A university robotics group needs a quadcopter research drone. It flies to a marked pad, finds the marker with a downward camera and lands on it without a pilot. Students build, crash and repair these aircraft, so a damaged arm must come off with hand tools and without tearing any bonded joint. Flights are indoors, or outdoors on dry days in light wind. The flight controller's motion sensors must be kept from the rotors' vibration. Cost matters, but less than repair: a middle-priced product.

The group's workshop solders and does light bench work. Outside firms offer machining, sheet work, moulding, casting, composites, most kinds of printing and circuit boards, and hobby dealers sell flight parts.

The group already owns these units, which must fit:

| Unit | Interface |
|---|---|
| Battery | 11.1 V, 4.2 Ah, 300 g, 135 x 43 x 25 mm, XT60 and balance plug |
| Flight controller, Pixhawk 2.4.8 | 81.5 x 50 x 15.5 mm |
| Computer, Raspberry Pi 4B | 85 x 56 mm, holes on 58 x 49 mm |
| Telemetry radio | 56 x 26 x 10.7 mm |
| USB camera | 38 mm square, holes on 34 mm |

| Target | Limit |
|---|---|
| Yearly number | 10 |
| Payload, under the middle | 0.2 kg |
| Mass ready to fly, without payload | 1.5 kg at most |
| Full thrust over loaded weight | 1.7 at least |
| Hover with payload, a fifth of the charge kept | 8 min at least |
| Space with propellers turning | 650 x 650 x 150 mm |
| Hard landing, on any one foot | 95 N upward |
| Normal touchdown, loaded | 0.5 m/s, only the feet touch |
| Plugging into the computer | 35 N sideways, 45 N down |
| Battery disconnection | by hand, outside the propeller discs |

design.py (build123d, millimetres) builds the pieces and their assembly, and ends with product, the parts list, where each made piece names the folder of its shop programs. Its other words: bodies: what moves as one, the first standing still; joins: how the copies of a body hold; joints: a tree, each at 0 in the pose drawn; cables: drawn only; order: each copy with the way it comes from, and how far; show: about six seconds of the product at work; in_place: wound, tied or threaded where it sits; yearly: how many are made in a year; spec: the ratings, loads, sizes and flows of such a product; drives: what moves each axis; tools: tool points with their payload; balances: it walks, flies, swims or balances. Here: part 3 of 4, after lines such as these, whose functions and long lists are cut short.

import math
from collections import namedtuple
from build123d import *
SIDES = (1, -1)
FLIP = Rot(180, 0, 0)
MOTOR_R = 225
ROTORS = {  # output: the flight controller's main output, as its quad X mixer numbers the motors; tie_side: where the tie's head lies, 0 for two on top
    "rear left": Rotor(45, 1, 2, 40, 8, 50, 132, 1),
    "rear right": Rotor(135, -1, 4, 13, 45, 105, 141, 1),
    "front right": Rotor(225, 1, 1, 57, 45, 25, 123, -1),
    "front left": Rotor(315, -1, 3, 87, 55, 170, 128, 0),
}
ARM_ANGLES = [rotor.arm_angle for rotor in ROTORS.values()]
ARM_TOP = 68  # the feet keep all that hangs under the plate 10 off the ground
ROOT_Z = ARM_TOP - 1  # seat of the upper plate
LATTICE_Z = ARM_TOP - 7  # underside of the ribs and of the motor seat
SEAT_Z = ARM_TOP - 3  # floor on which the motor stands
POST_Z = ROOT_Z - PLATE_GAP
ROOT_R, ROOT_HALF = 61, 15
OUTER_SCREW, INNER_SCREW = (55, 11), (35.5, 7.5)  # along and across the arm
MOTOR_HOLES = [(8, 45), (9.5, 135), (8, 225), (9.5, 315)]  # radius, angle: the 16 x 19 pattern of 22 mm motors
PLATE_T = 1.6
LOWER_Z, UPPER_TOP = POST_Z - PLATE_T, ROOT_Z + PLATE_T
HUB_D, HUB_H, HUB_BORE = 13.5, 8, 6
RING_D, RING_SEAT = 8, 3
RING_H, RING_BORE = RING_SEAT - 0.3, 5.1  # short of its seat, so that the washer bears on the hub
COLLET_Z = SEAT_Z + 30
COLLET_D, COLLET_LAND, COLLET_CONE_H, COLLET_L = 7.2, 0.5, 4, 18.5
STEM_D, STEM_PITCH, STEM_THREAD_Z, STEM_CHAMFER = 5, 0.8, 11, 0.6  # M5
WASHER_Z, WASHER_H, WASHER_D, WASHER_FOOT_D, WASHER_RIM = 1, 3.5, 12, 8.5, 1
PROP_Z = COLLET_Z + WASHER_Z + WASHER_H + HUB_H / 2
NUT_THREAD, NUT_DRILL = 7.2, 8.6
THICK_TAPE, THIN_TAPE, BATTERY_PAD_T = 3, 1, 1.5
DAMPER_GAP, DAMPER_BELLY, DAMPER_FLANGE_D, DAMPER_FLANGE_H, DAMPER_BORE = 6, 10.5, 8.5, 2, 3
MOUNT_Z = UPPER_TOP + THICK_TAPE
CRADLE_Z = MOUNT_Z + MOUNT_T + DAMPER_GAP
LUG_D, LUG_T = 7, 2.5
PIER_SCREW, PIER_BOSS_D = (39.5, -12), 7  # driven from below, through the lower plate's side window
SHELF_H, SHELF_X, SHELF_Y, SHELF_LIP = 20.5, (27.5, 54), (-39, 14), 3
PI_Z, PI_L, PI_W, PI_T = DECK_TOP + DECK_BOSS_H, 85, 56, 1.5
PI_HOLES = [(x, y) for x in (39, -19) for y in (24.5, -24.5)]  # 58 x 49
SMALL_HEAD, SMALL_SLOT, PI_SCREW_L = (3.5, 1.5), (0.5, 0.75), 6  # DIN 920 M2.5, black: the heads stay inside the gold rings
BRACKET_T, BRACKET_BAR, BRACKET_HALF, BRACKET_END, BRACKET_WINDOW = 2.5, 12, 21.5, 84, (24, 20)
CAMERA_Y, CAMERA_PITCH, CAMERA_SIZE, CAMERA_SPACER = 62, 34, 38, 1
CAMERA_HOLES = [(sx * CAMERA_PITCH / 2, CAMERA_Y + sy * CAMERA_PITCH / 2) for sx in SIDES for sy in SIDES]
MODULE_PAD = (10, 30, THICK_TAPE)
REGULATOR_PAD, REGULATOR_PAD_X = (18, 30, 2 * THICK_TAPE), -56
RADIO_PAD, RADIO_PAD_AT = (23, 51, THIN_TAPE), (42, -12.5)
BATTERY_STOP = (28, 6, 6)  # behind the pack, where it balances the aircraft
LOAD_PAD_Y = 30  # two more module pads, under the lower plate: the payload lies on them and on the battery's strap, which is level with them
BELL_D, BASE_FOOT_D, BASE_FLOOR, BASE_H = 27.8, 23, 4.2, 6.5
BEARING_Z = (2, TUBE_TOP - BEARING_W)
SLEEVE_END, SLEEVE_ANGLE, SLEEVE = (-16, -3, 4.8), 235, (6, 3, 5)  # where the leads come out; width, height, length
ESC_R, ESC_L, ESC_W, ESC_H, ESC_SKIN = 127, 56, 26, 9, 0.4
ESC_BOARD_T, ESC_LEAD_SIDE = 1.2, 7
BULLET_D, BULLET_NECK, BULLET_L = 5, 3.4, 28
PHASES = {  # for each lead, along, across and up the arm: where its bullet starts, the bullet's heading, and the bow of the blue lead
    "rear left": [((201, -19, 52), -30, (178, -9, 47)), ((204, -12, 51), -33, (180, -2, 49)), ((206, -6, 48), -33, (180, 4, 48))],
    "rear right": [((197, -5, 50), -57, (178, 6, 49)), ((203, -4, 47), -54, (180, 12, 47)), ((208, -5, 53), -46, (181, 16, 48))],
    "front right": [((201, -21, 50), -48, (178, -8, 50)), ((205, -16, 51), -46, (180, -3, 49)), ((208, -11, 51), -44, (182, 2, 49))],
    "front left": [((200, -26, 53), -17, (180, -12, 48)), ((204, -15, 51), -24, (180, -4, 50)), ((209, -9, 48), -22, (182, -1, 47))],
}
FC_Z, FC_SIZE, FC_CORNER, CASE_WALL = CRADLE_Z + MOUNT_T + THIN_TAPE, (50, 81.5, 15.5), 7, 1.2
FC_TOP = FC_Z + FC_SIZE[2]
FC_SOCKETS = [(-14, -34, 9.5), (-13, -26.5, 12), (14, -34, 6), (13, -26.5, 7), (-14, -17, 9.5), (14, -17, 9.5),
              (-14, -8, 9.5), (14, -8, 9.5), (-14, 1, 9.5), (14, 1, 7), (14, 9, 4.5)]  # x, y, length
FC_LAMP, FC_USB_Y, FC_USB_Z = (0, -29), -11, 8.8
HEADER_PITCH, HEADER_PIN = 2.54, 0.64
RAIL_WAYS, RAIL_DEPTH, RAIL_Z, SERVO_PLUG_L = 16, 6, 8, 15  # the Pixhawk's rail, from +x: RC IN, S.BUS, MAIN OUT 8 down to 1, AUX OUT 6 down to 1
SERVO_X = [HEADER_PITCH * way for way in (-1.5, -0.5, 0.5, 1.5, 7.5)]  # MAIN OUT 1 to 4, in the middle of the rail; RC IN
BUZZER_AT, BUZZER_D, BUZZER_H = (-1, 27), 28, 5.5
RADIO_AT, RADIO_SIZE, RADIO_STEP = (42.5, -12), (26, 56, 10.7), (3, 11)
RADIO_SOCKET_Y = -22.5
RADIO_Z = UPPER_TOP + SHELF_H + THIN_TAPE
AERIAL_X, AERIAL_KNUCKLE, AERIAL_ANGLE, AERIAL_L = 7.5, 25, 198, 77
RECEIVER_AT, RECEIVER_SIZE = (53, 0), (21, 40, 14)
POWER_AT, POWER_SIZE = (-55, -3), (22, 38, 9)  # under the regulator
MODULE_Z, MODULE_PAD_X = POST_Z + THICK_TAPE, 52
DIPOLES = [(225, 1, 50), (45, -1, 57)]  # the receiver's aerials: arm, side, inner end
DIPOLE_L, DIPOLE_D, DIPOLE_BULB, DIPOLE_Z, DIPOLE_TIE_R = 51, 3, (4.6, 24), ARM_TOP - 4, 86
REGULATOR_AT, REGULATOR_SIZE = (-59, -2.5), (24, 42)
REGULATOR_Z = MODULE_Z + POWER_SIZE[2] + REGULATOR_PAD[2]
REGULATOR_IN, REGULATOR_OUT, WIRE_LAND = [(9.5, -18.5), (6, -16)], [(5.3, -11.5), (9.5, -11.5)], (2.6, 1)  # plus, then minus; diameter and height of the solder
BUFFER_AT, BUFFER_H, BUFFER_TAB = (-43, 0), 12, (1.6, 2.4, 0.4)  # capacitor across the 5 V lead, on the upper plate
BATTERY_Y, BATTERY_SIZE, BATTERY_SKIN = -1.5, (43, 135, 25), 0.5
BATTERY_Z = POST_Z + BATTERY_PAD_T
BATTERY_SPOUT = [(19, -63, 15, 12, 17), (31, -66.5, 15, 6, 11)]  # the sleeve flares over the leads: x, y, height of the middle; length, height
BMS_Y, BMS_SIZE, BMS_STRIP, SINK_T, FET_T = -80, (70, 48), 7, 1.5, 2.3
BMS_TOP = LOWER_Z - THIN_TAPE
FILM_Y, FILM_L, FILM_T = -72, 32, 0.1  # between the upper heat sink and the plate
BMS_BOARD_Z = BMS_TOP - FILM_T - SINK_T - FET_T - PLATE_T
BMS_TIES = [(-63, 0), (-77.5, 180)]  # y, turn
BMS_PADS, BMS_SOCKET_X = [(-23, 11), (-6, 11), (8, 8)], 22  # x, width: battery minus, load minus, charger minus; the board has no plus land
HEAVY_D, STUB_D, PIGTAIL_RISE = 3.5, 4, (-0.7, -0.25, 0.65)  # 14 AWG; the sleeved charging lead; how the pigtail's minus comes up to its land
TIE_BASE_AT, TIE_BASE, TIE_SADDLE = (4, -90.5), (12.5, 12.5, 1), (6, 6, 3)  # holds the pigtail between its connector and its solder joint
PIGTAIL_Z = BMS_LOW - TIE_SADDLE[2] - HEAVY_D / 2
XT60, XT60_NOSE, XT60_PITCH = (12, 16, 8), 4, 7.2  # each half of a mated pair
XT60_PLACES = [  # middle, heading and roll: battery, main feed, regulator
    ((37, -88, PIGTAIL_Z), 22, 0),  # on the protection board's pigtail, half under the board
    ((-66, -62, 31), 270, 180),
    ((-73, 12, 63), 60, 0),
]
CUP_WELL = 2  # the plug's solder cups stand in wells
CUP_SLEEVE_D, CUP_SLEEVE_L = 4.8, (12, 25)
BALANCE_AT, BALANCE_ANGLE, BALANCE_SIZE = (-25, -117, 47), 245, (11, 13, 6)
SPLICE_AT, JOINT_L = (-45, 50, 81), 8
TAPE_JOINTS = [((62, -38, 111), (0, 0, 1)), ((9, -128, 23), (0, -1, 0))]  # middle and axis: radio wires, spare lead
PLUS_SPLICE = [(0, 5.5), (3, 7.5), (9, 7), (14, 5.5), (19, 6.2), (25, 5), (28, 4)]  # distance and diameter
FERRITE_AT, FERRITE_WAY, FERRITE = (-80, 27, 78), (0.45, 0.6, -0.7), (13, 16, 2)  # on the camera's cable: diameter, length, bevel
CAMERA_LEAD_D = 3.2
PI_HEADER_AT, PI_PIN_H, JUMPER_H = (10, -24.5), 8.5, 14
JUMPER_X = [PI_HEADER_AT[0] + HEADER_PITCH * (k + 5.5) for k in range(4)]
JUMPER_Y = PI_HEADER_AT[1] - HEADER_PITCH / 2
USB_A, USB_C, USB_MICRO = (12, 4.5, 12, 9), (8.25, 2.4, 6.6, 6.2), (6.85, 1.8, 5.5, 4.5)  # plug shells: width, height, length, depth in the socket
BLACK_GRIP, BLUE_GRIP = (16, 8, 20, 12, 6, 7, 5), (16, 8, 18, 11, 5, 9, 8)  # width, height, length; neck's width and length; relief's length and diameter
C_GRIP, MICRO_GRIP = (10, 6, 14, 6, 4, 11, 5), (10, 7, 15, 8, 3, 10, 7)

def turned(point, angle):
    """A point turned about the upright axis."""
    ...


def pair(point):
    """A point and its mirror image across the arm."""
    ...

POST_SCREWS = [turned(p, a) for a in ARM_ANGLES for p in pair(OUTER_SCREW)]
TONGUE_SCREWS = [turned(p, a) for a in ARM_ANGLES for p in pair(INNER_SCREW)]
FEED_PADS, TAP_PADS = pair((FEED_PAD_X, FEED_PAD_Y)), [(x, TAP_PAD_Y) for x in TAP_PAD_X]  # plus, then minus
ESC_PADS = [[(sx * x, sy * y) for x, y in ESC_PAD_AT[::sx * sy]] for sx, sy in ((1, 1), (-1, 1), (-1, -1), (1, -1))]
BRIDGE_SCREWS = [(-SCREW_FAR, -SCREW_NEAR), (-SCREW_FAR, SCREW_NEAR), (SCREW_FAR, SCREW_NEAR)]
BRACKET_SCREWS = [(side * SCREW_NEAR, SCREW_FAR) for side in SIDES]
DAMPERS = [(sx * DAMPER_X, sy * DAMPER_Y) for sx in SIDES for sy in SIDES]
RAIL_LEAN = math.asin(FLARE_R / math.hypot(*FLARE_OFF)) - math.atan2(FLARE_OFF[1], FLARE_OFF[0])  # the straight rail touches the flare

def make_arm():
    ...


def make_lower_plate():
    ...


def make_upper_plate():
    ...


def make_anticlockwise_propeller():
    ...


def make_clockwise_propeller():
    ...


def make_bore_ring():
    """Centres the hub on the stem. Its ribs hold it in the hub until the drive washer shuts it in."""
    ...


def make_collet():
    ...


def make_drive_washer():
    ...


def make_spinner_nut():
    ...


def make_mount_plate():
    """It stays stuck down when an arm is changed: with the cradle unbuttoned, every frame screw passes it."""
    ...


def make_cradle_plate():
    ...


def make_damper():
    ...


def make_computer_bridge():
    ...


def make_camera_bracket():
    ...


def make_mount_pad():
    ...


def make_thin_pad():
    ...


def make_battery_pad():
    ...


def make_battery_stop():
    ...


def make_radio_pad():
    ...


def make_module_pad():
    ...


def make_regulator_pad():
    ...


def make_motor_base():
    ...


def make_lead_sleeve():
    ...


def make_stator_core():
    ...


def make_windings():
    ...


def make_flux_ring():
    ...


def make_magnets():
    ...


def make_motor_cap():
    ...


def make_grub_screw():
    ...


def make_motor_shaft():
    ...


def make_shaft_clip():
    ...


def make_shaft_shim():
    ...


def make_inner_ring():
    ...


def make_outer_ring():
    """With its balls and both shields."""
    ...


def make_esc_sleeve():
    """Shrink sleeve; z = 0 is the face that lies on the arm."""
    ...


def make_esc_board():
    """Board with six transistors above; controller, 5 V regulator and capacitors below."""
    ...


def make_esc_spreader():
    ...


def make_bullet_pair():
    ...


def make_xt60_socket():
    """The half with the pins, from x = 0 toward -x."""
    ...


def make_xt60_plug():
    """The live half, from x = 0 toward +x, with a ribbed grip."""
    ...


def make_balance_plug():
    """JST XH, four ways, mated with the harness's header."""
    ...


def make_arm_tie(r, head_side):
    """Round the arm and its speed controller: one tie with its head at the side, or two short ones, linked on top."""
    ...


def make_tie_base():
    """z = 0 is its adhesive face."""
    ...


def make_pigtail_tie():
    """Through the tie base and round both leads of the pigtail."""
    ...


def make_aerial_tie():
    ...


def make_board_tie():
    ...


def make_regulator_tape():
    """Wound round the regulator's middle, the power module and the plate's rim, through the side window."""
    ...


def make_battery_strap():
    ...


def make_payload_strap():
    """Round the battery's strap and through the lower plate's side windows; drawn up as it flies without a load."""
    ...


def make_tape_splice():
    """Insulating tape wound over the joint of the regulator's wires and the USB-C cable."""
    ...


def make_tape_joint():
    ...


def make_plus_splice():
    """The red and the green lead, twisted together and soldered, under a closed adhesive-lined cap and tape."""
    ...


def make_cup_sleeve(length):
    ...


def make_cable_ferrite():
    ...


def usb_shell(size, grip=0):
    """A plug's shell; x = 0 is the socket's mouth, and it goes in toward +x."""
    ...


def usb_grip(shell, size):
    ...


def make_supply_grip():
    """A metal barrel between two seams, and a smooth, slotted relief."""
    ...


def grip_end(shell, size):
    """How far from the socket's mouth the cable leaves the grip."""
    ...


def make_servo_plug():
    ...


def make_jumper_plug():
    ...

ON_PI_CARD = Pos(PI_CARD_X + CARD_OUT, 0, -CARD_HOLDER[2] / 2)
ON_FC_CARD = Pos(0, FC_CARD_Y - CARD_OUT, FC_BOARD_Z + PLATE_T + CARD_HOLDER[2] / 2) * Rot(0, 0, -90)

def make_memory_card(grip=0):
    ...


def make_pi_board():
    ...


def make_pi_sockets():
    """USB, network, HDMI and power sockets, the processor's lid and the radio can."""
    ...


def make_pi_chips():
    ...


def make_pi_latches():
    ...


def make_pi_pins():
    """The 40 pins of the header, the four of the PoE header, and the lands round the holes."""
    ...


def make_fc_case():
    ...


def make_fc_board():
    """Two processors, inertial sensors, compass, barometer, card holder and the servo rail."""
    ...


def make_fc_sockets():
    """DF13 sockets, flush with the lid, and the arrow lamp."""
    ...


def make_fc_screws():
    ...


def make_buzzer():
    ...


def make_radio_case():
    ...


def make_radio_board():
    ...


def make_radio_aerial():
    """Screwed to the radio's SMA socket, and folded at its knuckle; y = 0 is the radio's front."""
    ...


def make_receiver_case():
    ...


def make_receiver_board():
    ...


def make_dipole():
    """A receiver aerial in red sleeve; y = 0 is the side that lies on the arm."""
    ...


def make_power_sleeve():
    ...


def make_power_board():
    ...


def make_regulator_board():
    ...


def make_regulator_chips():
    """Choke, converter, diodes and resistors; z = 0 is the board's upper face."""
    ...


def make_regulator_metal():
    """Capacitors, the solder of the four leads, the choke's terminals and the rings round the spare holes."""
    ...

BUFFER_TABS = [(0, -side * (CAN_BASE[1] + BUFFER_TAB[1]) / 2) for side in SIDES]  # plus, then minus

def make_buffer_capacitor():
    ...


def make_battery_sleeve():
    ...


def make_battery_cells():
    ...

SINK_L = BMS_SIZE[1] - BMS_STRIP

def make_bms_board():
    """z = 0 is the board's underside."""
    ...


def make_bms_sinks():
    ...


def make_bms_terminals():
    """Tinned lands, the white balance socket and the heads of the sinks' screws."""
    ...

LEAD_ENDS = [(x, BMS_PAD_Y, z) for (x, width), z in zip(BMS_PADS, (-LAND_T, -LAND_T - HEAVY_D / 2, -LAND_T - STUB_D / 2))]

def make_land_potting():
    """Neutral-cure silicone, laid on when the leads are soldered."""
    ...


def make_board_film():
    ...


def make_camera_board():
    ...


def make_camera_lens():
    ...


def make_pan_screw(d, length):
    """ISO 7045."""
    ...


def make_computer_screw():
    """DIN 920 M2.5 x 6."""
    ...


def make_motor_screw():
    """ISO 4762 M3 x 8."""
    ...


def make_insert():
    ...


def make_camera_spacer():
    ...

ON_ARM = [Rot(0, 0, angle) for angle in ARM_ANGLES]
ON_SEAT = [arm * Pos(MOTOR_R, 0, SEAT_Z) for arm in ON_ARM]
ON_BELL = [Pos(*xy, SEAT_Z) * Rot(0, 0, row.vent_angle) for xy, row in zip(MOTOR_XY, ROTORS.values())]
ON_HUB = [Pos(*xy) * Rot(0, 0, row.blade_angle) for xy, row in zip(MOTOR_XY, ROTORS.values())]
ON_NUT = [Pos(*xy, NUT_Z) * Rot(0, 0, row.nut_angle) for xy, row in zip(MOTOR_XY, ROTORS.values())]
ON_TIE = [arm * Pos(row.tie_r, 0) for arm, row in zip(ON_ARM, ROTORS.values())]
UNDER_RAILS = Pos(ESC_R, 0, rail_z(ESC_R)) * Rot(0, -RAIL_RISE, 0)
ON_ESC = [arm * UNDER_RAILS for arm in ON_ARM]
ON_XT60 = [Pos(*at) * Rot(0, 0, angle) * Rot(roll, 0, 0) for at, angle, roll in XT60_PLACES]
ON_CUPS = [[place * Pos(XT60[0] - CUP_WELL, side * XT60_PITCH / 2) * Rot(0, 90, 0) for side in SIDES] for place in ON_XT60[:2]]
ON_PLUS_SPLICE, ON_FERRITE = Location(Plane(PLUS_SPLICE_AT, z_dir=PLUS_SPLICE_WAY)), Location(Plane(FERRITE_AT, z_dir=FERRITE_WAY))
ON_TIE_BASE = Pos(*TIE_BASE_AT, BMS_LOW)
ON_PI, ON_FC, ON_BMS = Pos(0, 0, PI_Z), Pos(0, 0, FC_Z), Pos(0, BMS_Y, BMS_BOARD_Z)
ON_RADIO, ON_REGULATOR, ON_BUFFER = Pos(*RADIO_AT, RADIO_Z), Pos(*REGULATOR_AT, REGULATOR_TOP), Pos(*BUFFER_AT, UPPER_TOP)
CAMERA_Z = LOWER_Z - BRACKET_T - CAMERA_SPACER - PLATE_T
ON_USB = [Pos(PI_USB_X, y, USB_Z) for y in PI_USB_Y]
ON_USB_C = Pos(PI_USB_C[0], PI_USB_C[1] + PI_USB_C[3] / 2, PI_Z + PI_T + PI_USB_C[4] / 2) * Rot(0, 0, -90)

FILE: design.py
ON_MICRO = Pos(-FC_SIZE[0] / 2, FC_USB_Y, FC_Z + FC_USB_Z)
JUMPER_Z = PI_Z + PI_T + 2.5
ON_BALANCE = Pos(*BALANCE_AT) * Rot(0, 0, BALANCE_ANGLE)
ON_DIPOLE = [Rot(0, 0, angle) * Pos(r, side * (ROOT_HALF - (r - ROOT_R) * math.tan(RAIL_LEAN)), DIPOLE_Z) * Rot(90 - 90 * side, 0, -math.degrees(RAIL_LEAN))
    for angle, side, r in DIPOLES]
ON_DIPOLE_TIE = [Rot(0, 0, angle) * Pos(DIPOLE_TIE_R, 0) * Rot(0, 0, 90 - 90 * side) for angle, side, r in DIPOLES]
ON_BULLET = [Rot(0, 0, ROTORS[name].arm_angle) * Pos(*start) * Rot(0, 0, turn) * Rot(0, 90, 0) for name, leads in PHASES.items() for start, turn, bow in leads]
UPPER_SCREWS = [p for p in POST_SCREWS + TONGUE_SCREWS if min(math.dist(p, q) for q in BRIDGE_SCREWS) > 1]
LOWER_SCREWS = [p for p in POST_SCREWS if min(math.dist(p, q) for q in BRACKET_SCREWS) > 1]
MODULE_PADS = [(-MODULE_PAD_X, POWER_AT[1], POST_Z), (MODULE_PAD_X, RECEIVER_AT[1], POST_Z)]


def spot(place, *point):
    """A point of a placed piece."""
    return tuple((place * Pos(*point)).position)


def heading(place, *way):
    return tuple(Vector(spot(place, *way)) - place.position)


def lead(d, colour, leaves, arrives, *points):
    """A cable through points, with the directions in which it leaves the first and arrives at the last."""
    p = [Vector(point) for point in points]
    ways = [Vector(leaves), *[(b - a).normalized() * (c - b).length + (c - b).normalized() * (b - a).length for a, b, c in zip(p, p[1:], p[2:])], Vector(arrives)]
    through = [["frame", [round(v, 1) for v in at], [round(v, 3) for v in way.normalized()]] for at, way in zip(p, ways)]
    return {"d": d, "finish": colour + " rubber", "through": through}


def arm_lead(angle, d, colour, *ways_and_points):
    return lead(d, colour, *[turned(p, angle) for p in ways_and_points])


RED, BLACK, YELLOW, BLUE, GREEN, ORANGE, BROWN, GREY = "#c8322e", "#18181a", "#e0b422", "#2f62b8", "#15725c", "#e07b2c", "#7a4a38", "#8c9094"
UP, DOWN, RIGHT, LEFT, REAR, FRONT = (0, 0, 1), (0, 0, -1), (1, 0, 0), (-1, 0, 0), (0, 1, 0), (0, -1, 0)


def esc_mouth(end, across):
    """Where a lead leaves a speed controller's inner end (-1) or outer end (1), on its arm."""
    return spot(UNDER_RAILS, end * (ESC_L / 2 - 1), across, -ESC_H / 2)


def drive_leads(name):
    """Supply from the plate to one speed controller, and its three phases through the bullets to the motor."""
    angle, leads = ROTORS[name].arm_angle, []
    for side, colour, pad in zip(SIDES, (RED, BLACK), ESC_PADS[ARM_ANGLES.index(angle)]):
        r, across = turned(pad, -angle)
        leads.append(arm_lead(angle, 2.6, colour, (1, (side * 2 - across) / 8, 0.3), RIGHT, (r, across, POST_Z + 1.3), (53, side * 2.5, 37), (80, side * 5.5, 45),
            esc_mouth(-1, side * ESC_LEAD_SIDE)))
    for k, ((start, turn, bow), colour) in enumerate(zip(PHASES[name], (RED, YELLOW, BLACK))):
        way = Vector(turned(RIGHT, turn))
        leads.append(arm_lead(angle, 2.6, BLUE, RIGHT, tuple(way), esc_mouth(1, (k - 1) * ESC_LEAD_SIDE), bow, start))
        end = Vector(start) + way * BULLET_L
        mouth = Vector(MOTOR_R, 0, SEAT_Z) + Vector(SLEEVE_END) + Vector(turned((0, 1.9 * (k - 1), 0), SLEEVE_ANGLE))
        middle = Vector(PHASES[name][1][0]) + way * (BULLET_L - 5)
        over = Vector(middle.X + 2 * (k - 1), middle.Y, ARM_TOP + 2)
        leads.append(arm_lead(angle, 1.8, colour, turned((1, 0, 0.2), SLEEVE_ANGLE + 15), tuple(-way), tuple(mouth), (208 + 2 * k, -15, 73), tuple(over),
            tuple(end + way * 6 + Vector(0, 0, 7)), tuple(end)))
    return leads


def servo_lead(leaves, plug_x, *points):
    """Ground, 5 V and pulse side by side, to a plug on the rail at the back of the flight controller."""
    plug_y, plug_z = FC_SIZE[1] / 2 - RAIL_DEPTH + SERVO_PLUG_L, FC_Z + RAIL_Z
    return [lead(1.1, colour, leaves, FRONT, *[(x, y + 0.8 * row, z + 0.8 * row) for x, y, z in points], (plug_x, plug_y, plug_z + row * HEADER_PITCH))
            for row, colour in zip((1, 0, -1), (BROWN, RED, ORANGE))]


def pulse_leads():
    """None lies in the battery's way: the front ones and the receiver's rise through the upper plate and run back over the mount plate."""
    x, y, z = turned(esc_mouth(-1, 0), 45)
    rear = [(x, y, z), (58, 62, 41), (43, 67, 41), (32, 63, 55), (27, 57, 72), (16, 58, 83), (6, 61, 92)]
    front = [(x, -y, z), (52, -52, 49), (40, -40, 53), (33.5, -33.5, 63), (32, -32, 71), (26.5, -30, 75.8), (18, -23, 75.3), (12, -6, 74.8), (10, 25, 74.8),
             (8, 48, 76), (5, 59, 82.5)]
    leads = servo_lead(LEFT, SERVO_X[4], (RECEIVER_AT[0] - RECEIVER_SIZE[0] / 2, 14, 43), (36.5, 12, 48), (34, 8, 59), (34, 7.5, 68), (30, 10, 74.5), (22, 17, 75.3),
                       (16, 28, 75), (15, 46, 76), (18, 57, 83))
    for rotor in ROTORS.values():
        side, way = (math.copysign(1, v) for v in turned((1, 0), rotor.arm_angle))
        route = [(side * x, y, z) for x, y, z in (rear if way > 0 else front)]
        leads += servo_lead((-side, -way, 0), SERVO_X[rotor.output - 1], *route)
    return leads


def power_leads():
    half, module_z = XT60[0], MODULE_Z + POWER_SIZE[2] / 2
    plus, minus = XT60_PITCH / 2, -XT60_PITCH / 2
    battery, main, tap = ON_XT60
    spout_x, spout_y, spout_z, *_ = BATTERY_SPOUT[1]
    (pack_plus, pack_minus), (feed_plus, feed_minus) = (
        [[spot(place, 0, 0, along) for along in (length + 1, length - 3, 0)] for place in cups] for cups, length in zip(ON_CUPS, CUP_SLEEVE_L))
    tied_plus, tied_minus = ((TIE_BASE_AT[0], TIE_BASE_AT[1] + side * HEAVY_D / 2, PIGTAIL_Z) for side in SIDES)
    module_x, module_y = POWER_AT[0] + POWER_SIZE[0] / 2, POWER_AT[1] - POWER_SIZE[1] / 2
    (battery_land, load_land, charger_land), joint = [spot(ON_BMS, *end) for end in LEAD_ENDS], spot(ON_PLUS_SPLICE, 0, 0, PLUS_SPLICE[1][0])
    in_plus, in_minus, out_plus, out_minus = (spot(ON_REGULATOR, *at, WIRE_LAND[1]) for at in REGULATOR_IN + REGULATOR_OUT)
    tab_plus, tab_minus = (spot(ON_BUFFER, *at, BUFFER_TAB[2]) for at in BUFFER_TABS)
    return [
        lead(HEAVY_D, RED, (1, 0.1, -0.3), heading(battery, *LEFT), (spout_x, spout_y, BATTERY_Z + spout_z + 2), (45, -69, 43), (61.5, -67, 37.5), (67.5, -67.5, 29), (67, -70, 20.5),
             (63, -73, 16), *pack_plus),
        lead(HEAVY_D, BLACK, (1, -0.7, -0.6), heading(battery, *LEFT), (spout_x, spout_y, BATTERY_Z + spout_z - 2), (45, -73.5, 43), (65, -72.5, 36.5), (69.5, -73.5, 30), (69.5, -77, 20.5),
             (65.5, -80, 16), *pack_minus),
        lead(HEAVY_D, RED, heading(battery, *LEFT), (-0.3, -1, 0.4), spot(battery, -half, plus, 0), (15, -90, PIGTAIL_Z), tied_plus, (-14, -88.5, PIGTAIL_Z),
             (-34, -90, PIGTAIL_Z + 1), (-48, -98, 18), joint),
        lead(HEAVY_D, BLACK, heading(battery, *LEFT), PIGTAIL_RISE, spot(battery, -half, minus, 0), (16, -95.5, PIGTAIL_Z), tied_minus, (-5, -93.7, PIGTAIL_Z),
             (-15.5, -97.8, PIGTAIL_Z + 1.8), battery_land),
        lead(HEAVY_D, GREEN, heading(ON_PLUS_SPLICE, *DOWN), REAR, joint, (-62, -111, 26), (-67, -107, 29), *feed_plus),
        lead(HEAVY_D, BLACK, FRONT, REAR, load_land, (-9, -115, 23), (-20, -123, 28), (-36, -121, 31), (-54, -111.5, 33), *feed_minus),
        lead(STUB_D, RED, FRONT, FRONT, charger_land, TAPE_JOINTS[1][0]),
        lead(HEAVY_D, RED, REAR, REAR, spot(main, -half, plus, 0), (POWER_AT[0] - 5.5, module_y, module_z)),
        lead(HEAVY_D, BLACK, REAR, REAR, spot(main, -half, minus, 0), (POWER_AT[0] + 2, module_y, module_z)),
        *[lead(HEAVY_D, colour, RIGHT, (1, 0, -0.3), (module_x, y, module_z), (x, y, POST_Z + 1.8)) for (x, y), colour in zip(FEED_PADS, (RED, BLACK))],
        lead(1.6, RED, heading(tap, *RIGHT), DOWN, spot(tap, half - CUP_WELL, plus, 0), (-63, 29, 57), (-56, 24, 45), (*TAP_PADS[0], POST_Z)),
        lead(1.6, BLACK, heading(tap, *RIGHT), DOWN, spot(tap, half - CUP_WELL, minus, 0), (-57, 25, 57), (-50, 21, 45), (*TAP_PADS[1], POST_Z)),
        lead(1.6, YELLOW, heading(tap, *LEFT), DOWN, spot(tap, -half, plus, 0), (-82.5, -3, 62.5), (-77.5, -11, 62), (-73.5, -19, 61), (-68.5, -26.5, 60.5), (-61, -29.5, 60),
             (-53, -25, 59), in_plus),
        lead(1.6, BLACK, heading(tap, *LEFT), DOWN, spot(tap, -half, minus, 0), (-77, -6, 64.5), (-74, -16, 64), (-69, -24, 63), (-62, -27, 62.5), (-55.5, -23.5, 60), in_minus),
        lead(1.6, YELLOW, UP, (-0.6, 0.4, -0.7), out_plus, (-56.5, -16, 58), (-61.5, -21, 64), (-61, -28, 69), (-56, -30.5, 73), (-48, -25, 74.5), (-41, -19, 74.5), (-38, -11, 74),
             tab_plus),
        lead(1.6, BLACK, UP, (0.7, 0, -0.7), out_minus, (-50, -11, 60), (-52, -5, 67), (-52.5, 1, 73), (-48, 5.5, 73), tab_minus),
        lead(1.6, RED, (0.7, 0, 0.7), REAR, tab_plus, (-37, -3, 74), (-36, 8, 76), (-43, 21, 79), (-48, 33, 81), (SPLICE_AT[0] - 1.5, SPLICE_AT[1] - 5, SPLICE_AT[2])),
        lead(1.6, BLACK, (0, 0.7, 0.7), REAR, tab_minus, (-44, 13, 74), (-46, 23, 82), (-46, 33, 83.5), (SPLICE_AT[0] + 1, SPLICE_AT[1] - 5, SPLICE_AT[2])),
    ]


def signal_leads():
    leads, front = [], BATTERY_Y - BATTERY_SIZE[1] / 2 + 3
    for k, (cell, harness) in enumerate(zip((BLACK, BLACK, BLACK, RED), (BLACK, BLUE, YELLOW, RED))):  # minus, two cell taps, plus
        off = k - 1.5
        leads.append(lead(1.5, cell, FRONT, heading(ON_BALANCE, *RIGHT), (-10 + 1.6 * off, front, 49), (-10 + 1.6 * off, -84, 49), (-16 + 2 * off, -99, 48),
                          spot(ON_BALANCE, -BALANCE_SIZE[0] / 2 - 0.7, 2.5 * off, 0)))
        leads.append(lead(1.5, harness, FRONT, UP, (BMS_SOCKET_X - 2.5 * off, BMS_Y - BMS_SIZE[1] / 2 - 2.5, BMS_BOARD_Z - 0.4), (25.5 + 0.6 * off, -123, 24 + off),
                          (20.5 + off, -133.5 - off, 24 + off), (9, -136.5 - 1.5 * off, 26 + off), (-4, -133 - 1.2 * off, 29 + off), (-19, -124 - 1.5 * off, 34),
                          spot(ON_BALANCE, 2, 2.5 * off, -BALANCE_SIZE[2] / 2)))
    for k, colour in enumerate((RED, BLACK, BLACK, BLACK)):  # 5.3 V, current, voltage, ground
        socket = (POWER_AT[0] - 2 - 1.2 * k, POWER_AT[1] + POWER_SIZE[1] / 2, MODULE_Z + POWER_SIZE[2] - 3)
        leads.append(lead(1.1, colour, REAR, DOWN, socket, (-54 - 1.1 * k, 22.5, 47), (-53 - 1.1 * k, 21.5, 60), (-58 - k, 14, 69 + 0.5 * k), (-68 - k, 4 + 0.5 * k, 71),
                          (-72 - 1.1 * k, -6, 71), (-71.5 - 1.1 * k, -18, 71), (-66 - k, -31 - 0.5 * k, 75), (-54, -45.5 + 1.1 * k, 85), (-40, -49.5 + 1.1 * k, 95),
                          (-27.5 + k, -48.5 + k, 101), (-18.5 + 1.3 * k, -39, 103), (FC_SOCKETS[0][0] + 1.6 * (k - 1.5), FC_SOCKETS[0][1], FC_TOP - 1.5)))
    x, y, z = TAPE_JOINTS[0][0]
    for pin_x, colour, across in zip(JUMPER_X, (BLUE, YELLOW, ORANGE, ORANGE), (0.5, -2, -1, 2)):  # pins 10, 8, 6 and 4: receive, send, ground, 5 V
        leads.append(lead(1.4, colour, UP, DOWN, (pin_x, JUMPER_Y, JUMPER_Z + JUMPER_H), (pin_x + 7, JUMPER_Y - 4 + across / 2, 133), (50, -35 + across, 126),
                          (x + 0.6 * across, y + 0.6 * across, z)))
    for k, colour in enumerate((RED, BLACK, GREEN, YELLOW)):
        socket = (RADIO_AT[0] + RADIO_SIZE[0] / 2, RADIO_AT[1] + RADIO_SOCKET_Y + 1.3 * (k - 1.5), RADIO_Z + 6.2)
        leads.append(lead(1.2, colour, DOWN, LEFT, (x, y + k - 1.5, z), socket))
    for off, colour in ((0.6, RED), (-0.6, BLACK)):
        leads.append(lead(1, colour, RIGHT, DOWN, (BUZZER_AT[0] + BUZZER_D / 2, BUZZER_AT[1] + off, FC_TOP + 3), (20 + off, 21, 101), (17 + off, 12, 101),
                          (FC_SOCKETS[-1][0] + off, FC_SOCKETS[-1][1], FC_TOP - 1.5)))
    receiver_x, receiver_y = RECEIVER_AT[0] - RECEIVER_SIZE[0] / 2, RECEIVER_AT[1] - RECEIVER_SIZE[1] / 2
    bulb = [spot(place, 0, DIPOLE_BULB[0] / 2, 0) for place in ON_DIPOLE]
    return leads + [
        lead(1.1, GREY, LEFT, heading(ON_DIPOLE[0], *RIGHT), (receiver_x, -6, 45), (36, -4, 52), (34, 0, 67), (29, 0, 74.5), (18, -4, 77.5), (0, -12, 77.5), (-14, -19, 77.6),
             (-25, -25.5, 75.5), (-28.5, -28.5, 69), (-28.5, -31.5, 62), (-25, -36, 60.3), (-21, -41.5, 61), bulb[0]),
        lead(1.1, GREY, FRONT, heading(ON_DIPOLE[1], *RIGHT), (58, receiver_y, 45), (65, -27, 52), (73, -19, 61), (72, -6, 63), (60, 7, 63), (52, 21, 64), bulb[1]),
        lead(4, BLUE, LEFT, RIGHT, spot(ON_USB[1], -grip_end(USB_A, BLUE_GRIP), 0, 0), (-96, -2, 121), (-109, -9, 112), (-114, -18, 99), (-108, -20, 85),
             (-96, -10, 72), (-88, 6, 55), (-77, 30, 43), (-62, 54, 37),
             (-44, 72, 41), (-31, 75, 59), (-38, 69, 76), (-54, 64, 82), (-70, 50, 87), (-80, 32, 91), (-82, 16, 93), (-78, 2, 93), (-66, -8, 91),
             spot(ON_MICRO, -grip_end(USB_MICRO, MICRO_GRIP), 0, 0)),
        lead(CAMERA_LEAD_D, BLACK, LEFT, RIGHT, spot(ON_USB[0], -grip_end(USB_A, BLACK_GRIP), 0, 0), (-92, 17, 116), (-92, 14, 101),
             *[spot(ON_FERRITE, 0, 0, k * FERRITE[1] / 2) for k in (-1, 0, 1)], (-70, 38, 57), (-65, 42, 41), (-54, 51, 26), (-36, 61, 23.3), (-CAMERA_SIZE / 2, CAMERA_Y, CAMERA_Z - 2)),
        lead(3.6, BROWN, REAR, (-0.3, -0.3, -1), spot(ON_USB_C, -grip_end(USB_C, C_GRIP), 0, 0), (27, 66.5, 113), (17, 70, 112), (2, 70.5, 111), (-12, 69, 109), (-28, 64, 103),
             (SPLICE_AT[0] + 3, SPLICE_AT[1] + 3, SPLICE_AT[2] + 2)),
    ]


if __name__ == "__main__":
    arm, insert, pad = make_arm(), make_insert(), make_module_pad()
    short_screw, long_screw, camera_screw, motor_screw = make_pan_screw(2.5, 6), make_pan_screw(2.5, 8), make_pan_screw(2, 5), make_motor_screw()
    base, stator, windings, sleeve, outer_ring = make_motor_base(), make_stator_core(), make_windings(), make_lead_sleeve(), make_outer_ring()
    cap, flux_ring, magnets, shaft, inner_ring = make_motor_cap(), make_flux_ring(), make_magnets(), make_motor_shaft(), make_inner_ring()
    grub, clip, shim = make_grub_screw(), make_shaft_clip(), make_shaft_shim()
    collet, washer, nut, bore_ring = make_collet(), make_drive_washer(), make_spinner_nut(), make_bore_ring()
    anticlockwise, clockwise = make_anticlockwise_propeller(), make_clockwise_propeller()
    esc_sleeve, esc_board, esc_spreader, bullet = make_esc_sleeve(), make_esc_board(), make_esc_spreader(), make_bullet_pair()
    arm_ties = [make_arm_tie(row.tie_r, row.tie_side) for row in ROTORS.values()]
    aerial_tie, board_tie, dipole = make_aerial_tie(), make_board_tie(), make_dipole()
    card, thin_pad = make_memory_card(), make_thin_pad()
    damper, computer_screw, spacer, servo_plug = make_damper(), make_computer_screw(), make_camera_spacer(), make_servo_plug()
    xt60_plug, xt60_socket, tape_joint, a_shell = make_xt60_plug(), make_xt60_socket(), make_tape_joint(), usb_shell(USB_A)
    short_sleeve, long_sleeve = (make_cup_sleeve(length) for length in CUP_SLEEVE_L)
    assembly = Compound(children=[
        Pos(0, 0, LOWER_Z) * make_lower_plate(),  # Lower plate-1
        Pos(0, 0, ROOT_Z) * make_upper_plate(),  # Upper plate-1
        *[ON_ARM[k] * arm for k in (1, 2)],  # Green arm
        *[ON_ARM[k] * arm for k in (0, 3)],  # Black arm
        *[place * Pos(*p, ROOT_Z) * insert for place in ON_ARM for p in pair(OUTER_SCREW) + pair(INNER_SCREW)],  # Insert
        *[Pos(*p, POST_Z) * FLIP * insert for p in POST_SCREWS],  # Insert
        Pos(*PIER_SCREW, UPPER_TOP) * FLIP * insert,  # Insert-25
        *[Pos(*p, PI_Z) * insert for p in PI_HOLES],  # Insert
        *[Pos(*p, LOWER_Z) * FLIP * short_screw for p in LOWER_SCREWS],  # Frame screw
        *[Pos(*p, UPPER_TOP) * short_screw for p in UPPER_SCREWS],  # Frame screw
        Pos(*PIER_SCREW, ROOT_Z) * FLIP * short_screw,  # Frame screw-20
        *[Pos(*p, LOWER_Z - BRACKET_T) * FLIP * long_screw for p in BRACKET_SCREWS],  # Long frame screw
        *[Pos(*p, UPPER_TOP + LUG_T) * long_screw for p in BRIDGE_SCREWS],  # Long frame screw
        *[place * base for place in ON_SEAT],  # Motor base
        *[place * stator for place in ON_SEAT],  # Motor stator
        *[place * windings for place in ON_SEAT],  # Motor windings
        *[place * sleeve for place in ON_SEAT],  # Motor lead sleeve
        *[place * Pos(0, 0, z) * outer_ring for place in ON_SEAT for z in BEARING_Z],  # Motor bearing outer ring
        *[place * Pos(0, 0, z) * inner_ring for place in ON_BELL for z in BEARING_Z],  # Motor bearing inner ring
        *[place * shaft for place in ON_BELL],  # Motor shaft
        *[place * cap for place in ON_BELL],  # Motor cap
        *[place * flux_ring for place in ON_BELL],  # Motor flux ring
        *[place * magnets for place in ON_BELL],  # Motor magnets
        *[place * grub for place in ON_BELL],  # Motor grub screw
        *[place * clip for place in ON_BELL],  # Motor shaft clip
        *[place * shim for place in ON_BELL],  # Motor shim
        *[place * Pos(*turned((radius, 0), angle), LATTICE_Z - SEAT_Z) * FLIP * motor_screw for place in ON_SEAT for radius, angle in MOTOR_HOLES],  # Motor screw
        *[place * Pos(0, 0, COLLET_Z) * collet for place in ON_HUB],  # Collet
        *[place * Pos(0, 0, COLLET_Z + WASHER_Z) * washer for place in ON_HUB],  # Drive washer

        *[place * Pos(0, 0, PROP_Z - HUB_H / 2 + RING_SEAT - RING_H) * bore_ring for place in ON_HUB],  # Bore ring
        *[ON_HUB[k] * Pos(0, 0, PROP_Z) * anticlockwise for k in (0, 2)],  # Anticlockwise propeller
        *[ON_HUB[k] * Pos(0, 0, PROP_Z) * clockwise for k in (1, 3)],  # Clockwise propeller
        *[place * nut for place in ON_NUT],  # Spinner nut
        *[place * esc_sleeve for place in ON_ESC],  # Speed controller sleeve
        *[place * esc_board for place in ON_ESC],  # Speed controller board
        *[place * esc_spreader for place in ON_ESC],  # Speed controller spreader
        *[place * bullet for place in ON_BULLET],  # Bullet connector
        ON_TIE[0] * arm_ties[0],  # Black tie-1
        ON_TIE[1] * arm_ties[1],  # Rear green tie-1
        ON_TIE[2] * arm_ties[2],  # Front green tie-1
        ON_TIE[3] * arm_ties[3],  # White tie-1
        Pos(0, 0, UPPER_TOP) * make_mount_pad(),  # Mount pad-1
        Pos(0, 0, MOUNT_Z) * make_mount_plate(),  # Mount plate-1
        *[Pos(*p, CRADLE_Z - DAMPER_GAP / 2) * damper for p in DAMPERS],  # Damper
        Pos(0, 0, CRADLE_Z) * make_cradle_plate(),  # Cradle plate-1
        *[place * thin_pad for place in (Pos(0, 0, FC_Z - THIN_TAPE), Pos(0, BMS_Y + SINK_L / 4, BMS_TOP) * Rot(0, 0, 90))],  # Thin pad
        ON_FC * make_fc_case(),  # Flight controller case-1
        ON_FC * make_fc_board(),  # Flight controller board-1
        ON_FC * make_fc_sockets(),  # Flight controller sockets-1
        ON_FC * make_fc_screws(),  # Flight controller case screws-1
        Pos(*BUZZER_AT, FC_TOP) * make_buzzer(),  # Buzzer-1
        *[Pos(x, FC_SIZE[1] / 2 - RAIL_DEPTH, FC_Z + RAIL_Z) * servo_plug for x in SERVO_X],  # Servo plug
        *[Pos(*p) * pad for p in MODULE_PADS],  # Module pad
        *[Pos(0, side * LOAD_PAD_Y, LOWER_Z - MODULE_PAD[2]) * Rot(0, 0, 90) * pad for side in SIDES],  # Module pad
        Pos(*RADIO_PAD_AT, UPPER_TOP + SHELF_H) * make_radio_pad(),  # Radio pad-1
        Pos(0, 0, UPPER_TOP) * make_computer_bridge(),  # Computer bridge-1
        *[Pos(*p, PI_Z + PI_T) * computer_screw for p in PI_HOLES],  # Computer screw
        ON_PI * make_pi_board(),  # Computer board-1
        ON_PI * make_pi_sockets(),  # Computer sockets-1
        ON_PI * make_pi_chips(),  # Computer chips-1
        ON_PI * make_pi_latches(),  # Computer latches-1
        ON_PI * make_pi_pins(),  # Computer header pins-1
        *[place * card for place in (ON_FC * ON_FC_CARD, ON_PI * ON_PI_CARD)],  # Memory card
        Pos(sum(JUMPER_X) / 4, JUMPER_Y, JUMPER_Z) * make_jumper_plug(),  # Jumper plug-1
        ON_USB[0] * a_shell,  # Camera plug shell-1
        ON_USB[0] * usb_grip(USB_A, BLACK_GRIP),  # Camera plug grip-1
        ON_USB[1] * a_shell,  # Link plug shell-1
        ON_USB[1] * usb_grip(USB_A, BLUE_GRIP),  # Link plug grip-1
        ON_MICRO * usb_shell(USB_MICRO),  # Micro plug shell-1
        ON_MICRO * usb_grip(USB_MICRO, MICRO_GRIP),  # Micro plug grip-1
        ON_USB_C * usb_shell(USB_C),  # Supply plug shell-1
        ON_USB_C * make_supply_grip(),  # Supply plug grip-1
        ON_RADIO * make_radio_case(),  # Radio case-1
        ON_RADIO * make_radio_board(),  # Radio board-1
        ON_RADIO * Pos(AERIAL_X, -RADIO_SIZE[1] / 2, RADIO_SIZE[2] / 2) * make_radio_aerial(),  # Radio aerial-1
        Pos(*RECEIVER_AT, MODULE_Z) * make_receiver_case(),  # Receiver case-1
        Pos(*RECEIVER_AT, MODULE_Z) * make_receiver_board(),  # Receiver board-1
        *[place * dipole for place in ON_DIPOLE],  # Receiver aerial
        *[place * aerial_tie for place in ON_DIPOLE_TIE],  # Aerial tie
        Pos(*POWER_AT, MODULE_Z) * make_power_sleeve(),  # Power module sleeve-1
        Pos(*POWER_AT, MODULE_Z) * make_power_board(),  # Power module board-1
        Pos(REGULATOR_PAD_X, POWER_AT[1], MODULE_Z + POWER_SIZE[2]) * make_regulator_pad(),  # Regulator pad-1
        Pos(*REGULATOR_AT, REGULATOR_Z) * make_regulator_board(),  # Regulator board-1
        ON_REGULATOR * make_regulator_chips(),  # Regulator chips-1
        ON_REGULATOR * make_regulator_metal(),  # Regulator terminals-1
        make_regulator_tape(),  # Regulator tape-1
        ON_BUFFER * make_buffer_capacitor(),  # Buffer capacitor-1
        Pos(0, 0, POST_Z) * make_battery_pad(),  # Battery pad-1
        Pos(0, BATTERY_Y + (BATTERY_SIZE[1] + BATTERY_STOP[1]) / 2, POST_Z) * make_battery_stop(),  # Battery stop-1
        Pos(0, BATTERY_Y, BATTERY_Z) * make_battery_sleeve(),  # Battery sleeve-1
        Pos(0, BATTERY_Y, BATTERY_Z) * make_battery_cells(),  # Battery cells-1
        Rot(0, 0, 90) * make_battery_strap(),  # Battery strap-1
        Rot(0, 0, 90) * make_payload_strap(),  # Payload strap-1
        ON_BMS * make_bms_board(),  # Protection board-1
        ON_BMS * make_bms_sinks(),  # Protection board heat sinks-1
        ON_BMS * make_bms_terminals(),  # Protection board terminals-1
        ON_BMS * make_land_potting(),  # Land potting-1
        Pos(0, FILM_Y, BMS_TOP) * make_board_film(),  # Insulating film-1
        ON_TIE_BASE * make_tie_base(),  # Tie base-1
        ON_TIE_BASE * make_pigtail_tie(),  # Pigtail tie-1
        *[Pos(0, y) * Rot(0, 0, 90 + turn) * board_tie for y, turn in BMS_TIES],  # Board tie
        *[place * xt60_socket for place in ON_XT60],  # XT60 socket
        *[place * xt60_plug for place in ON_XT60],  # XT60 plug
        *[place * short_sleeve for place in ON_CUPS[0]],  # Short lead sleeve
        *[place * long_sleeve for place in ON_CUPS[1]],  # Long lead sleeve
        ON_PLUS_SPLICE * make_plus_splice(),  # Plus splice-1
        ON_FERRITE * make_cable_ferrite(),  # Cable ferrite-1
        ON_BALANCE * make_balance_plug(),  # Balance plug-1
        Pos(*SPLICE_AT) * make_tape_splice(),  # Taped splice-1
        *[Location(Plane(at, z_dir=way)) * tape_joint for at, way in TAPE_JOINTS],  # Taped joint
        Pos(0, 0, LOWER_Z - BRACKET_T) * make_camera_bracket(),  # Camera bracket-1
        *[Pos(*p, CAMERA_Z + PLATE_T) * spacer for p in CAMERA_HOLES],  # Camera spacer
        Pos(0, CAMERA_Y, CAMERA_Z) * make_camera_board(),  # Camera board-1
        Pos(0, CAMERA_Y, CAMERA_Z) * make_camera_lens(),  # Camera lens-1
        *[Pos(*p, CAMERA_Z) * FLIP * camera_screw for p in CAMERA_HOLES],  # Camera screw
    ])


# ================================================================ Product

ARMS = ["Black arm-1", "Green arm-1", "Green arm-2", "Black arm-2"]
PROPELLERS = ["Anticlockwise propeller-1", "Clockwise propeller-1", "Anticlockwise propeller-2", "Clockwise propeller-2"]
ARM_TIES = ["Black tie-1", "Rear green tie-1", "Front green tie-1", "White tie-1"]
MOTOR = "brushless outrunner motor A2212, 1000 KV, 11.1 V 13 A, shaft 3.17"
ESC = "brushless speed controller 30 A, 2 to 4 cells, with 5 V 2 A output"
COMPUTER = "single-board computer Raspberry Pi 4B, 5 V 3 A"
CONTROLLER = "flight controller Pixhawk 2.4.8, 5 V, with gyroscopes, accelerometers, compass and barometer"
RADIO = "telemetry radio 433 MHz 500 mW, 5 V, with folding aerial"
RECEIVER = "radio control receiver 2.4 GHz, 5 V"
POWER_MODULE = "power module 90 A, with current sensor and 5.3 V 3 A output"
REGULATOR = "step-down regulator module, 8 to 24 V in, 5.1 V 3 A out"
ADAPTER = "collet propeller adapter, shaft 3.17, stem M5"
BATTERY = "lithium polymer battery 3S, 11.1 V, 4.2 Ah, 35C"
PROTECTION = "battery protection board 3S 100 A, with balancer and thermistor"
CAMERA = "USB camera module 5 MP, 5 V, 38 x 38, autofocus lens 8.5 x 8.5"
ARM_TIE = "cable tie 2.5 x 160, nylon, 80 N"
ORANGE_ANODISED, BLACK_PLASTIC, BOARD_GREEN, BOARD_BLACK = "#e08a35 anodised", "#1c1d20 plastic", "#2f8a5c plastic", "#26282c plastic"
STEM = {"male": True, "d": STEM_D, "pitch": STEM_PITCH, "from": [0, 0, STEM_THREAD_Z], "to": [0, 0, COLLET_L]}
TAPPED = {"male": False, "d": STEM_D, "pitch": STEM_PITCH, "from": [0, 0, 0], "to": [0, 0, NUT_THREAD]}


def copies(name, *numbers):
    return [f"{name}-{n}" for n in numbers]


def run(name, first, last):
    return copies(name, *range(first, last + 1))


def bought(name, material, finish, grams, **more):
    return {"bought": name, "material": material, "finish": finish, "grams": grams, **more}


def made(folder, material, finish, **more):
    return {"folder": folder, "material": material, "finish": finish, **more}


def put(names, way, travel):
    return {"put": names if isinstance(names, list) else [names], "from": [round(v, 3) for v in way], "travel": travel}


def tied(names):
    return {"put": names, "in_place": "tied"}


def stator_of(n):
    return [f"Motor {part}-{n}" for part in ("base", "stator", "windings", "lead sleeve")] + copies("Motor bearing outer ring", 2 * n - 1, 2 * n)


def bell_of(n):
    parts = ("shaft", "cap", "flux ring", "magnets", "grub screw", "shaft clip", "shim")
    return [f"Motor {part}-{n}" for part in parts] + copies("Motor bearing inner ring", 2 * n - 1, 2 * n)


def unit(name, *parts):
    return [f"{name} {part}-1" for part in parts]


def arm_steps(n):
    return [
        {"group": f"arm {n}", "steps": [
            {"put": [ARMS[n - 1]]},
            put(run("Insert", 4 * n - 3, 4 * n), UP, 10),
            put(run("Insert", 15 + 2 * n, 16 + 2 * n), DOWN, 10),
            put(stator_of(n) + bell_of(n), UP, 20),
            put(run("Motor screw", 4 * n - 3, 4 * n), DOWN, 55),
            put([f"Speed controller {part}-{n}" for part in ("sleeve", "board", "spreader")], DOWN, 20),
            tied([ARM_TIES[n - 1]]),
        ]},
        put(f"@arm {n}", UP, 60),
    ]


def rotor_steps(n):
    return [
        put(f"Collet-{n}", UP, 20),
        put(f"Drive washer-{n}", UP, 25),
        {"group": f"propeller {n}", "steps": [{"put": [PROPELLERS[n - 1]]}, put(f"Bore ring-{n}", DOWN, 8)]},
        put(f"@propeller {n}", UP, 25),
        put(f"Spinner nut-{n}", UP, 15),
    ]


def connector_steps(n, way):
    return [
        {"group": f"connector {n}", "steps": [{"put": [f"XT60 socket-{n}"]}, put(f"XT60 plug-{n}", turned(RIGHT, XT60_PLACES[n - 1][1]), 8)]},
        put(f"@connector {n}", way, 30),
    ]


FOUR = (1, 2, 3, 4)
SPINS = {f"{name} rotor": row.spin for name, row in ROTORS.items()}

product = {
    "name": "Quadcopter research drone",
    "yearly": 10,  # a laboratory's own build: nothing is tooled, and what the hobby trade sells is bought
    "pieces": {
        "Green arm": made("arm", "PA12", "#14931f paint"),
        "Black arm": made("arm", "PA12", "#1c1d20 paint"),
        "Lower plate": made("lower_plate", "FR4", BOARD_BLACK),
        "Upper plate": made("upper_plate", "FR4", BOARD_BLACK),
        "Mount plate": made("mount_plate", "FR4", BOARD_BLACK),
        "Cradle plate": made("cradle_plate", "FR4", BOARD_BLACK),
        "Computer bridge": made("computer_bridge", "PA12", BLACK_PLASTIC),
        "Camera bracket": made("camera_bracket", "aluminium 5052-H32", "aluminium"),
        "Mount pad": made("mount_pad", "foam", "#8d8068 foam"),
        "Thin pad": made("thin_pad", "foam", "#b9c0c8 foam"),
        "Battery pad": made("battery_pad", "foam", "#8d8068 foam"),
        "Battery stop": made("battery_stop", "foam", "#26272b foam"),
        "Module pad": made("module_pad", "foam", "#8d8068 foam"),
        "Radio pad": made("radio_pad", "foam", "#8d8068 foam"),
        "Regulator pad": made("regulator_pad", "foam", "#26272b foam"),
        "Anticlockwise propeller": bought("propeller 10 x 4.5, two blades, anticlockwise, bore 6", "PA6-GF30", "#2c2f35 plastic", 11),
        "Clockwise propeller": bought("propeller 10 x 4.5, two blades, clockwise, bore 6", "PA6-GF30", "#2c2f35 plastic", 11),
        "Bore ring": bought("bore ring 8 to 5, of the set sold with each propeller", "PA6", BLACK_PLASTIC, 0.1),
        "Collet": bought(f"collet of a {ADAPTER}", "aluminium 6061-T6", "aluminium", 0.8, threads=[STEM]),
        "Drive washer": bought(f"drive washer of a {ADAPTER}", "aluminium 6061-T6", "aluminium", 0.6),
        "Spinner nut": bought(f"spinner nut of a {ADAPTER}", "aluminium 6061-T6", "polished aluminium", 1.8, threads=[TAPPED]),
        "Damper": bought("damping ball for flight controller mounts, neck 6, 20 Shore A", "silicone", "#62b4c8 rubber", 0.5),
        "Insert": {"bought": "INSERT M2.5x5"},
        # Every screw and spinner nut goes on with medium threadlocker, against the rotors' shaking
        "Frame screw": {"bought": "ISO7045 M2.5x6"},
        "Long frame screw": {"bought": "ISO7045 M2.5x8"},
        "Motor screw": {"bought": "ISO4762 M3x8"},
        "Camera screw": {"bought": "ISO7045 M2x5"},
        "Camera spacer": bought("round spacer M2 x 1, bore 2.2, outside 4, nylon", "PA6", "white plastic", 0.01),
        "Computer screw": bought("slotted pan screw with small head DIN 920 M2.5x6, blackened", "steel", "blackened steel", 0.3, threads=[
            {"male": True, "d": 2.5, "pitch": 0.45, "from": [0, 0, 0], "to": [0, 0, -PI_SCREW_L]}]),
        "Motor base": bought(MOTOR, "aluminium 6061-T6", ORANGE_ANODISED, 7.4, threads=[
            {"male": False, "d": 3, "pitch": 0.5, "from": turned((radius, 0, 0), angle), "to": turned((radius, 0, BASE_FLOOR), angle)}
            for radius, angle in MOTOR_HOLES]),
        "Motor stator": bought(MOTOR, "electrical steel M270-35A", "steel", 14),
        "Motor windings": bought(MOTOR, "copper", "copper", 7.5),
        "Motor lead sleeve": bought(MOTOR, "PVC", BLACK_PLASTIC, 0.2),
        "Motor bearing outer ring": bought(MOTOR, "bearing steel 100Cr6", "steel", 0.5),
        "Motor bearing inner ring": bought(MOTOR, "bearing steel 100Cr6", "steel", 0.2),
        "Motor shaft": bought(MOTOR, "stainless steel 420", "steel", 2.4),
        "Motor cap": bought(MOTOR, "aluminium 6061-T6", ORANGE_ANODISED, 3.6),
        "Motor flux ring": bought(MOTOR, "mild steel S235", "chrome", 8.5),
        "Motor magnets": bought(MOTOR, "neodymium", "nickel", 8),
        "Motor grub screw": bought(MOTOR, "steel", "blackened steel", 0.1),
        "Motor shaft clip": bought(MOTOR, "spring steel", "blackened steel", 0.1),
        "Motor shim": bought(MOTOR, "brass C260", "brass", 0.01),
        "Speed controller sleeve": bought(ESC, "PVC", "#9c2b32 plastic", 2),
        "Speed controller board": bought(ESC, "FR4", BOARD_GREEN, 12),
        "Speed controller spreader": bought(ESC, "aluminium 6061-T6", "aluminium", 2.5),
        "Bullet connector": bought("bullet connector pair 3.5 mm, 40 A, in shrink sleeve", "brass C360", "#202124 rubber", 1.5),
        "Black tie": bought(ARM_TIE, "PA6", BLACK_PLASTIC, 0.4, flexible=True),
        "Rear green tie": bought(ARM_TIE, "PA6", "#3fc23a plastic", 0.4, flexible=True),
        "Front green tie": bought(ARM_TIE, "PA6", "#3fc23a plastic", 0.4, flexible=True),
        "White tie": bought("cable ties 2.5 x 100, nylon, 80 N, two linked", "PA6", "#dcdcd6 plastic", 0.4, flexible=True),
        "Aerial tie": bought("cable tie 2.5 x 100, nylon, 80 N", "PA6", "#dcdcd6 plastic", 0.2, flexible=True),
        "Board tie": bought("cable tie 3.6 x 200, nylon, 180 N", "PA6", "#c9ccd2 plastic", 0.8, flexible=True),
        "Pigtail tie": bought("cable tie 2.5 x 100, nylon, 80 N", "PA6", BLACK_PLASTIC, 0.1, flexible=True),
        "Tie base": bought("self-adhesive tie base 12.5 x 12.5, nylon, for ties to 2.5", "PA6", BLACK_PLASTIC, 0.3),
        "Flight controller case": bought(CONTROLLER, "ABS", "#26272b plastic", 13),
        "Flight controller board": bought(CONTROLLER, "FR4", BOARD_GREEN, 21),
        "Flight controller sockets": bought(CONTROLLER, "PA6", "#d9d2c8 plastic", 3),
        "Flight controller case screws": bought(CONTROLLER, "steel", "steel", 0.2),
        "Buzzer": bought("piezo buzzer 28 mm, 5 V", "ABS", "#2a2b2e plastic", 4),
        "Servo plug": bought("servo plug, 3 ways, pitch 2.54", "PA6", BLACK_PLASTIC, 0.5),
        "Computer board": bought(COMPUTER, "FR4", BOARD_GREEN, 19),
        "Computer sockets": bought(COMPUTER, "steel", "nickel", 20),
        "Computer chips": bought(COMPUTER, "PA6", "#2a2b2e plastic", 5),
        "Computer latches": bought(COMPUTER, "PA6", "#e4e0d4 plastic", 0.5),
        "Computer header pins": bought(COMPUTER, "brass C260", "gold", 1),
        "Memory card": bought("microSD card 32 GB", "PC", BLACK_PLASTIC, 0.25),
        "Jumper plug": bought("jumper plug, 4 ways, pitch 2.54", "PA6", BLACK_PLASTIC, 0.6),
        "Camera plug shell": bought("USB-A plug of the camera's cable, 5 V 0.5 A", "steel", "nickel", 1.3),
        "Camera plug grip": bought("USB-A plug of the camera's cable, 5 V 0.5 A", "PVC", "#2a2b2e plastic", 4.5),
        "Link plug shell": bought("USB-A plug of the link cable, 5 V 0.5 A", "steel", "nickel", 1.3),
        "Link plug grip": bought("USB-A plug of the link cable, 5 V 0.5 A", "PVC", "#3f8fe0 plastic", 4.5),
        "Micro plug shell": bought("micro-USB plug of the link cable, 5 V 0.5 A", "steel", "nickel", 0.3),
        "Micro plug grip": bought("micro-USB plug of the link cable, 5 V 0.5 A", "PVC", "#2f6fc0 plastic", 2),
        "Supply plug shell": bought("USB-C plug of the supply cable, 5 V 3 A", "steel", "nickel", 0.5),
        "Supply plug grip": bought("USB-C plug of the supply cable, 5 V 3 A", "PVC", "#b07a68 plastic", 2),
        "Radio case": bought(RADIO, "ABS", "#26272b plastic", 6),
        "Radio board": bought(RADIO, "FR4", BOARD_GREEN, 9),
        "Radio aerial": bought(RADIO, "TPE", BLACK_PLASTIC, 8),
        "Receiver case": bought(RECEIVER, "ABS", BLACK_PLASTIC, 4),
        "Receiver board": bought(RECEIVER, "FR4", BOARD_GREEN, 6),
        "Receiver aerial": bought("dipole aerial 2.4 GHz in shrink sleeve", "PVC", "#c8424e plastic", 1),
        "Power module sleeve": bought(POWER_MODULE, "PVC", BLACK_PLASTIC, 2),
        "Power module board": bought(POWER_MODULE, "FR4", BOARD_GREEN, 7),
        "Regulator board": bought(REGULATOR, "FR4", BOARD_BLACK, 3.5),
        "Regulator chips": bought(REGULATOR, "ferrite", "#4a4f58 plastic", 4.5),
        "Regulator terminals": bought(REGULATOR, "aluminium 6061-T6", "aluminium", 2),
        "Regulator tape": bought("insulating tape 15 mm, wound", "PVC", BLACK_PLASTIC, 0.6, flexible=True),
        "Buffer capacitor": bought("electrolytic capacitor 470 uF 16 V, 8 x 12", "aluminium 6061-T6", "aluminium", 1),
        "Battery sleeve": bought(BATTERY, "PVC", "#e2601c plastic", 15),
        "Battery cells": bought(BATTERY, "lithium polymer", "aluminium", 285),
        "Battery strap": bought("hook-and-loop strap 15 x 200", "fabric", "black fabric", 4, flexible=True),
        "Payload strap": bought("hook-and-loop strap 15 x 300", "fabric", "black fabric", 6, flexible=True),
        "Protection board": bought(PROTECTION, "FR4", "#1f7a55 plastic", 22),
        "Protection board heat sinks": bought(PROTECTION, "aluminium 6061-T6", "#7a2c34 anodised", 22),
        "Protection board terminals": bought(PROTECTION, "tin", "#d8dade paint", 2),
        "XT60 socket": bought("XT60 connector, half with pins, 60 A", "PA6", "#e2a020 plastic", 3.2),
        "XT60 plug": bought("XT60 connector, half with sleeves, 60 A", "PA6", "#e2a020 plastic", 3.5),
        "Balance plug": bought("JST XH plug and header, 4 ways, 3 A", "PA6", "#e8ecf0 plastic", 1),
        "Land potting": bought("neutral-cure silicone potting", "silicone", "#26272b rubber", 1.4),
        "Insulating film": bought("polyester insulating tape 32 mm, self-adhesive", "PET", "#9a9094 plastic", 0.3),
        "Short lead sleeve": bought("adhesive-lined shrink sleeve 6 mm, 12 long", "PVC", "#202124 rubber", 0.1),
        "Long lead sleeve": bought("adhesive-lined shrink sleeve 6 mm, 25 long", "PVC", "#202124 rubber", 0.25),
        "Plus splice": bought("adhesive-lined end cap 6 mm, and insulating tape wound over it", "PVC", BLACK_PLASTIC, 1),
        "Cable ferrite": bought("moulded ferrite sleeve of the camera's cable", "PVC", "#7c8488 plastic", 5),
        "Taped splice": bought("insulating tape 19 mm, wound", "PVC", BLACK_PLASTIC, 2),
        "Taped joint": bought("insulating tape 8 mm, wound", "PVC", BLACK_PLASTIC, 0.3),
        "Camera board": bought(CAMERA, "FR4", BOARD_GREEN, 7),
        "Camera lens": bought(CAMERA, "ABS", BLACK_PLASTIC, 0.5),
    },
    "bodies": {
        "frame": ["Lower plate-1"],
        **{rotor: [*bell_of(n), f"Collet-{n}", f"Drive washer-{n}", f"Bore ring-{n}", PROPELLERS[n - 1], f"Spinner nut-{n}"] for n, rotor in zip(FOUR, SPINS)},
    },
    "joins": [
        # The inserts' knurls are melted into their holes with a hot tip, which stops flush with the face
        *[[insert_name, ARMS[n - 1], "press"] for n in FOUR for insert_name in run("Insert", 4 * n - 3, 4 * n) + run("Insert", 15 + 2 * n, 16 + 2 * n)],
        *[[insert_name, "Computer bridge-1", "press"] for insert_name in run("Insert", 25, 29)],
        *[[f"Collet-{n}", f"Motor shaft-{n}", "clamp"] for n in FOUR],  # the nut draws the slit cone into the washer, with no screw across the slit
        *[[f"Bore ring-{n}", PROPELLERS[n - 1], "press"] for n in FOUR],
        *[[ARM_TIES[n - 1], held, "tie"] for n in FOUR for held in (ARMS[n - 1], f"Speed controller sleeve-{n}")],
        *[[f"Aerial tie-{n}", held, "tie"] for n, arm_name in ((1, ARMS[2]), (2, ARMS[0])) for held in (arm_name, f"Receiver aerial-{n}")],
        *[[tie, held, "tie"] for tie in copies("Board tie", 1, 2) for held in ("Lower plate-1", "Protection board heat sinks-1")],
        ["Pigtail tie-1", "Tie base-1", "tie"],
        *[["Battery strap-1", held, "tie"] for held in ("Lower plate-1", "Battery sleeve-1")],
        *[["Payload strap-1", held, "tie"] for held in ("Lower plate-1", "Battery strap-1")],
        *[[f"Damper-{n}", plate, "snap"] for n in FOUR for plate in ("Mount plate-1", "Cradle plate-1")],
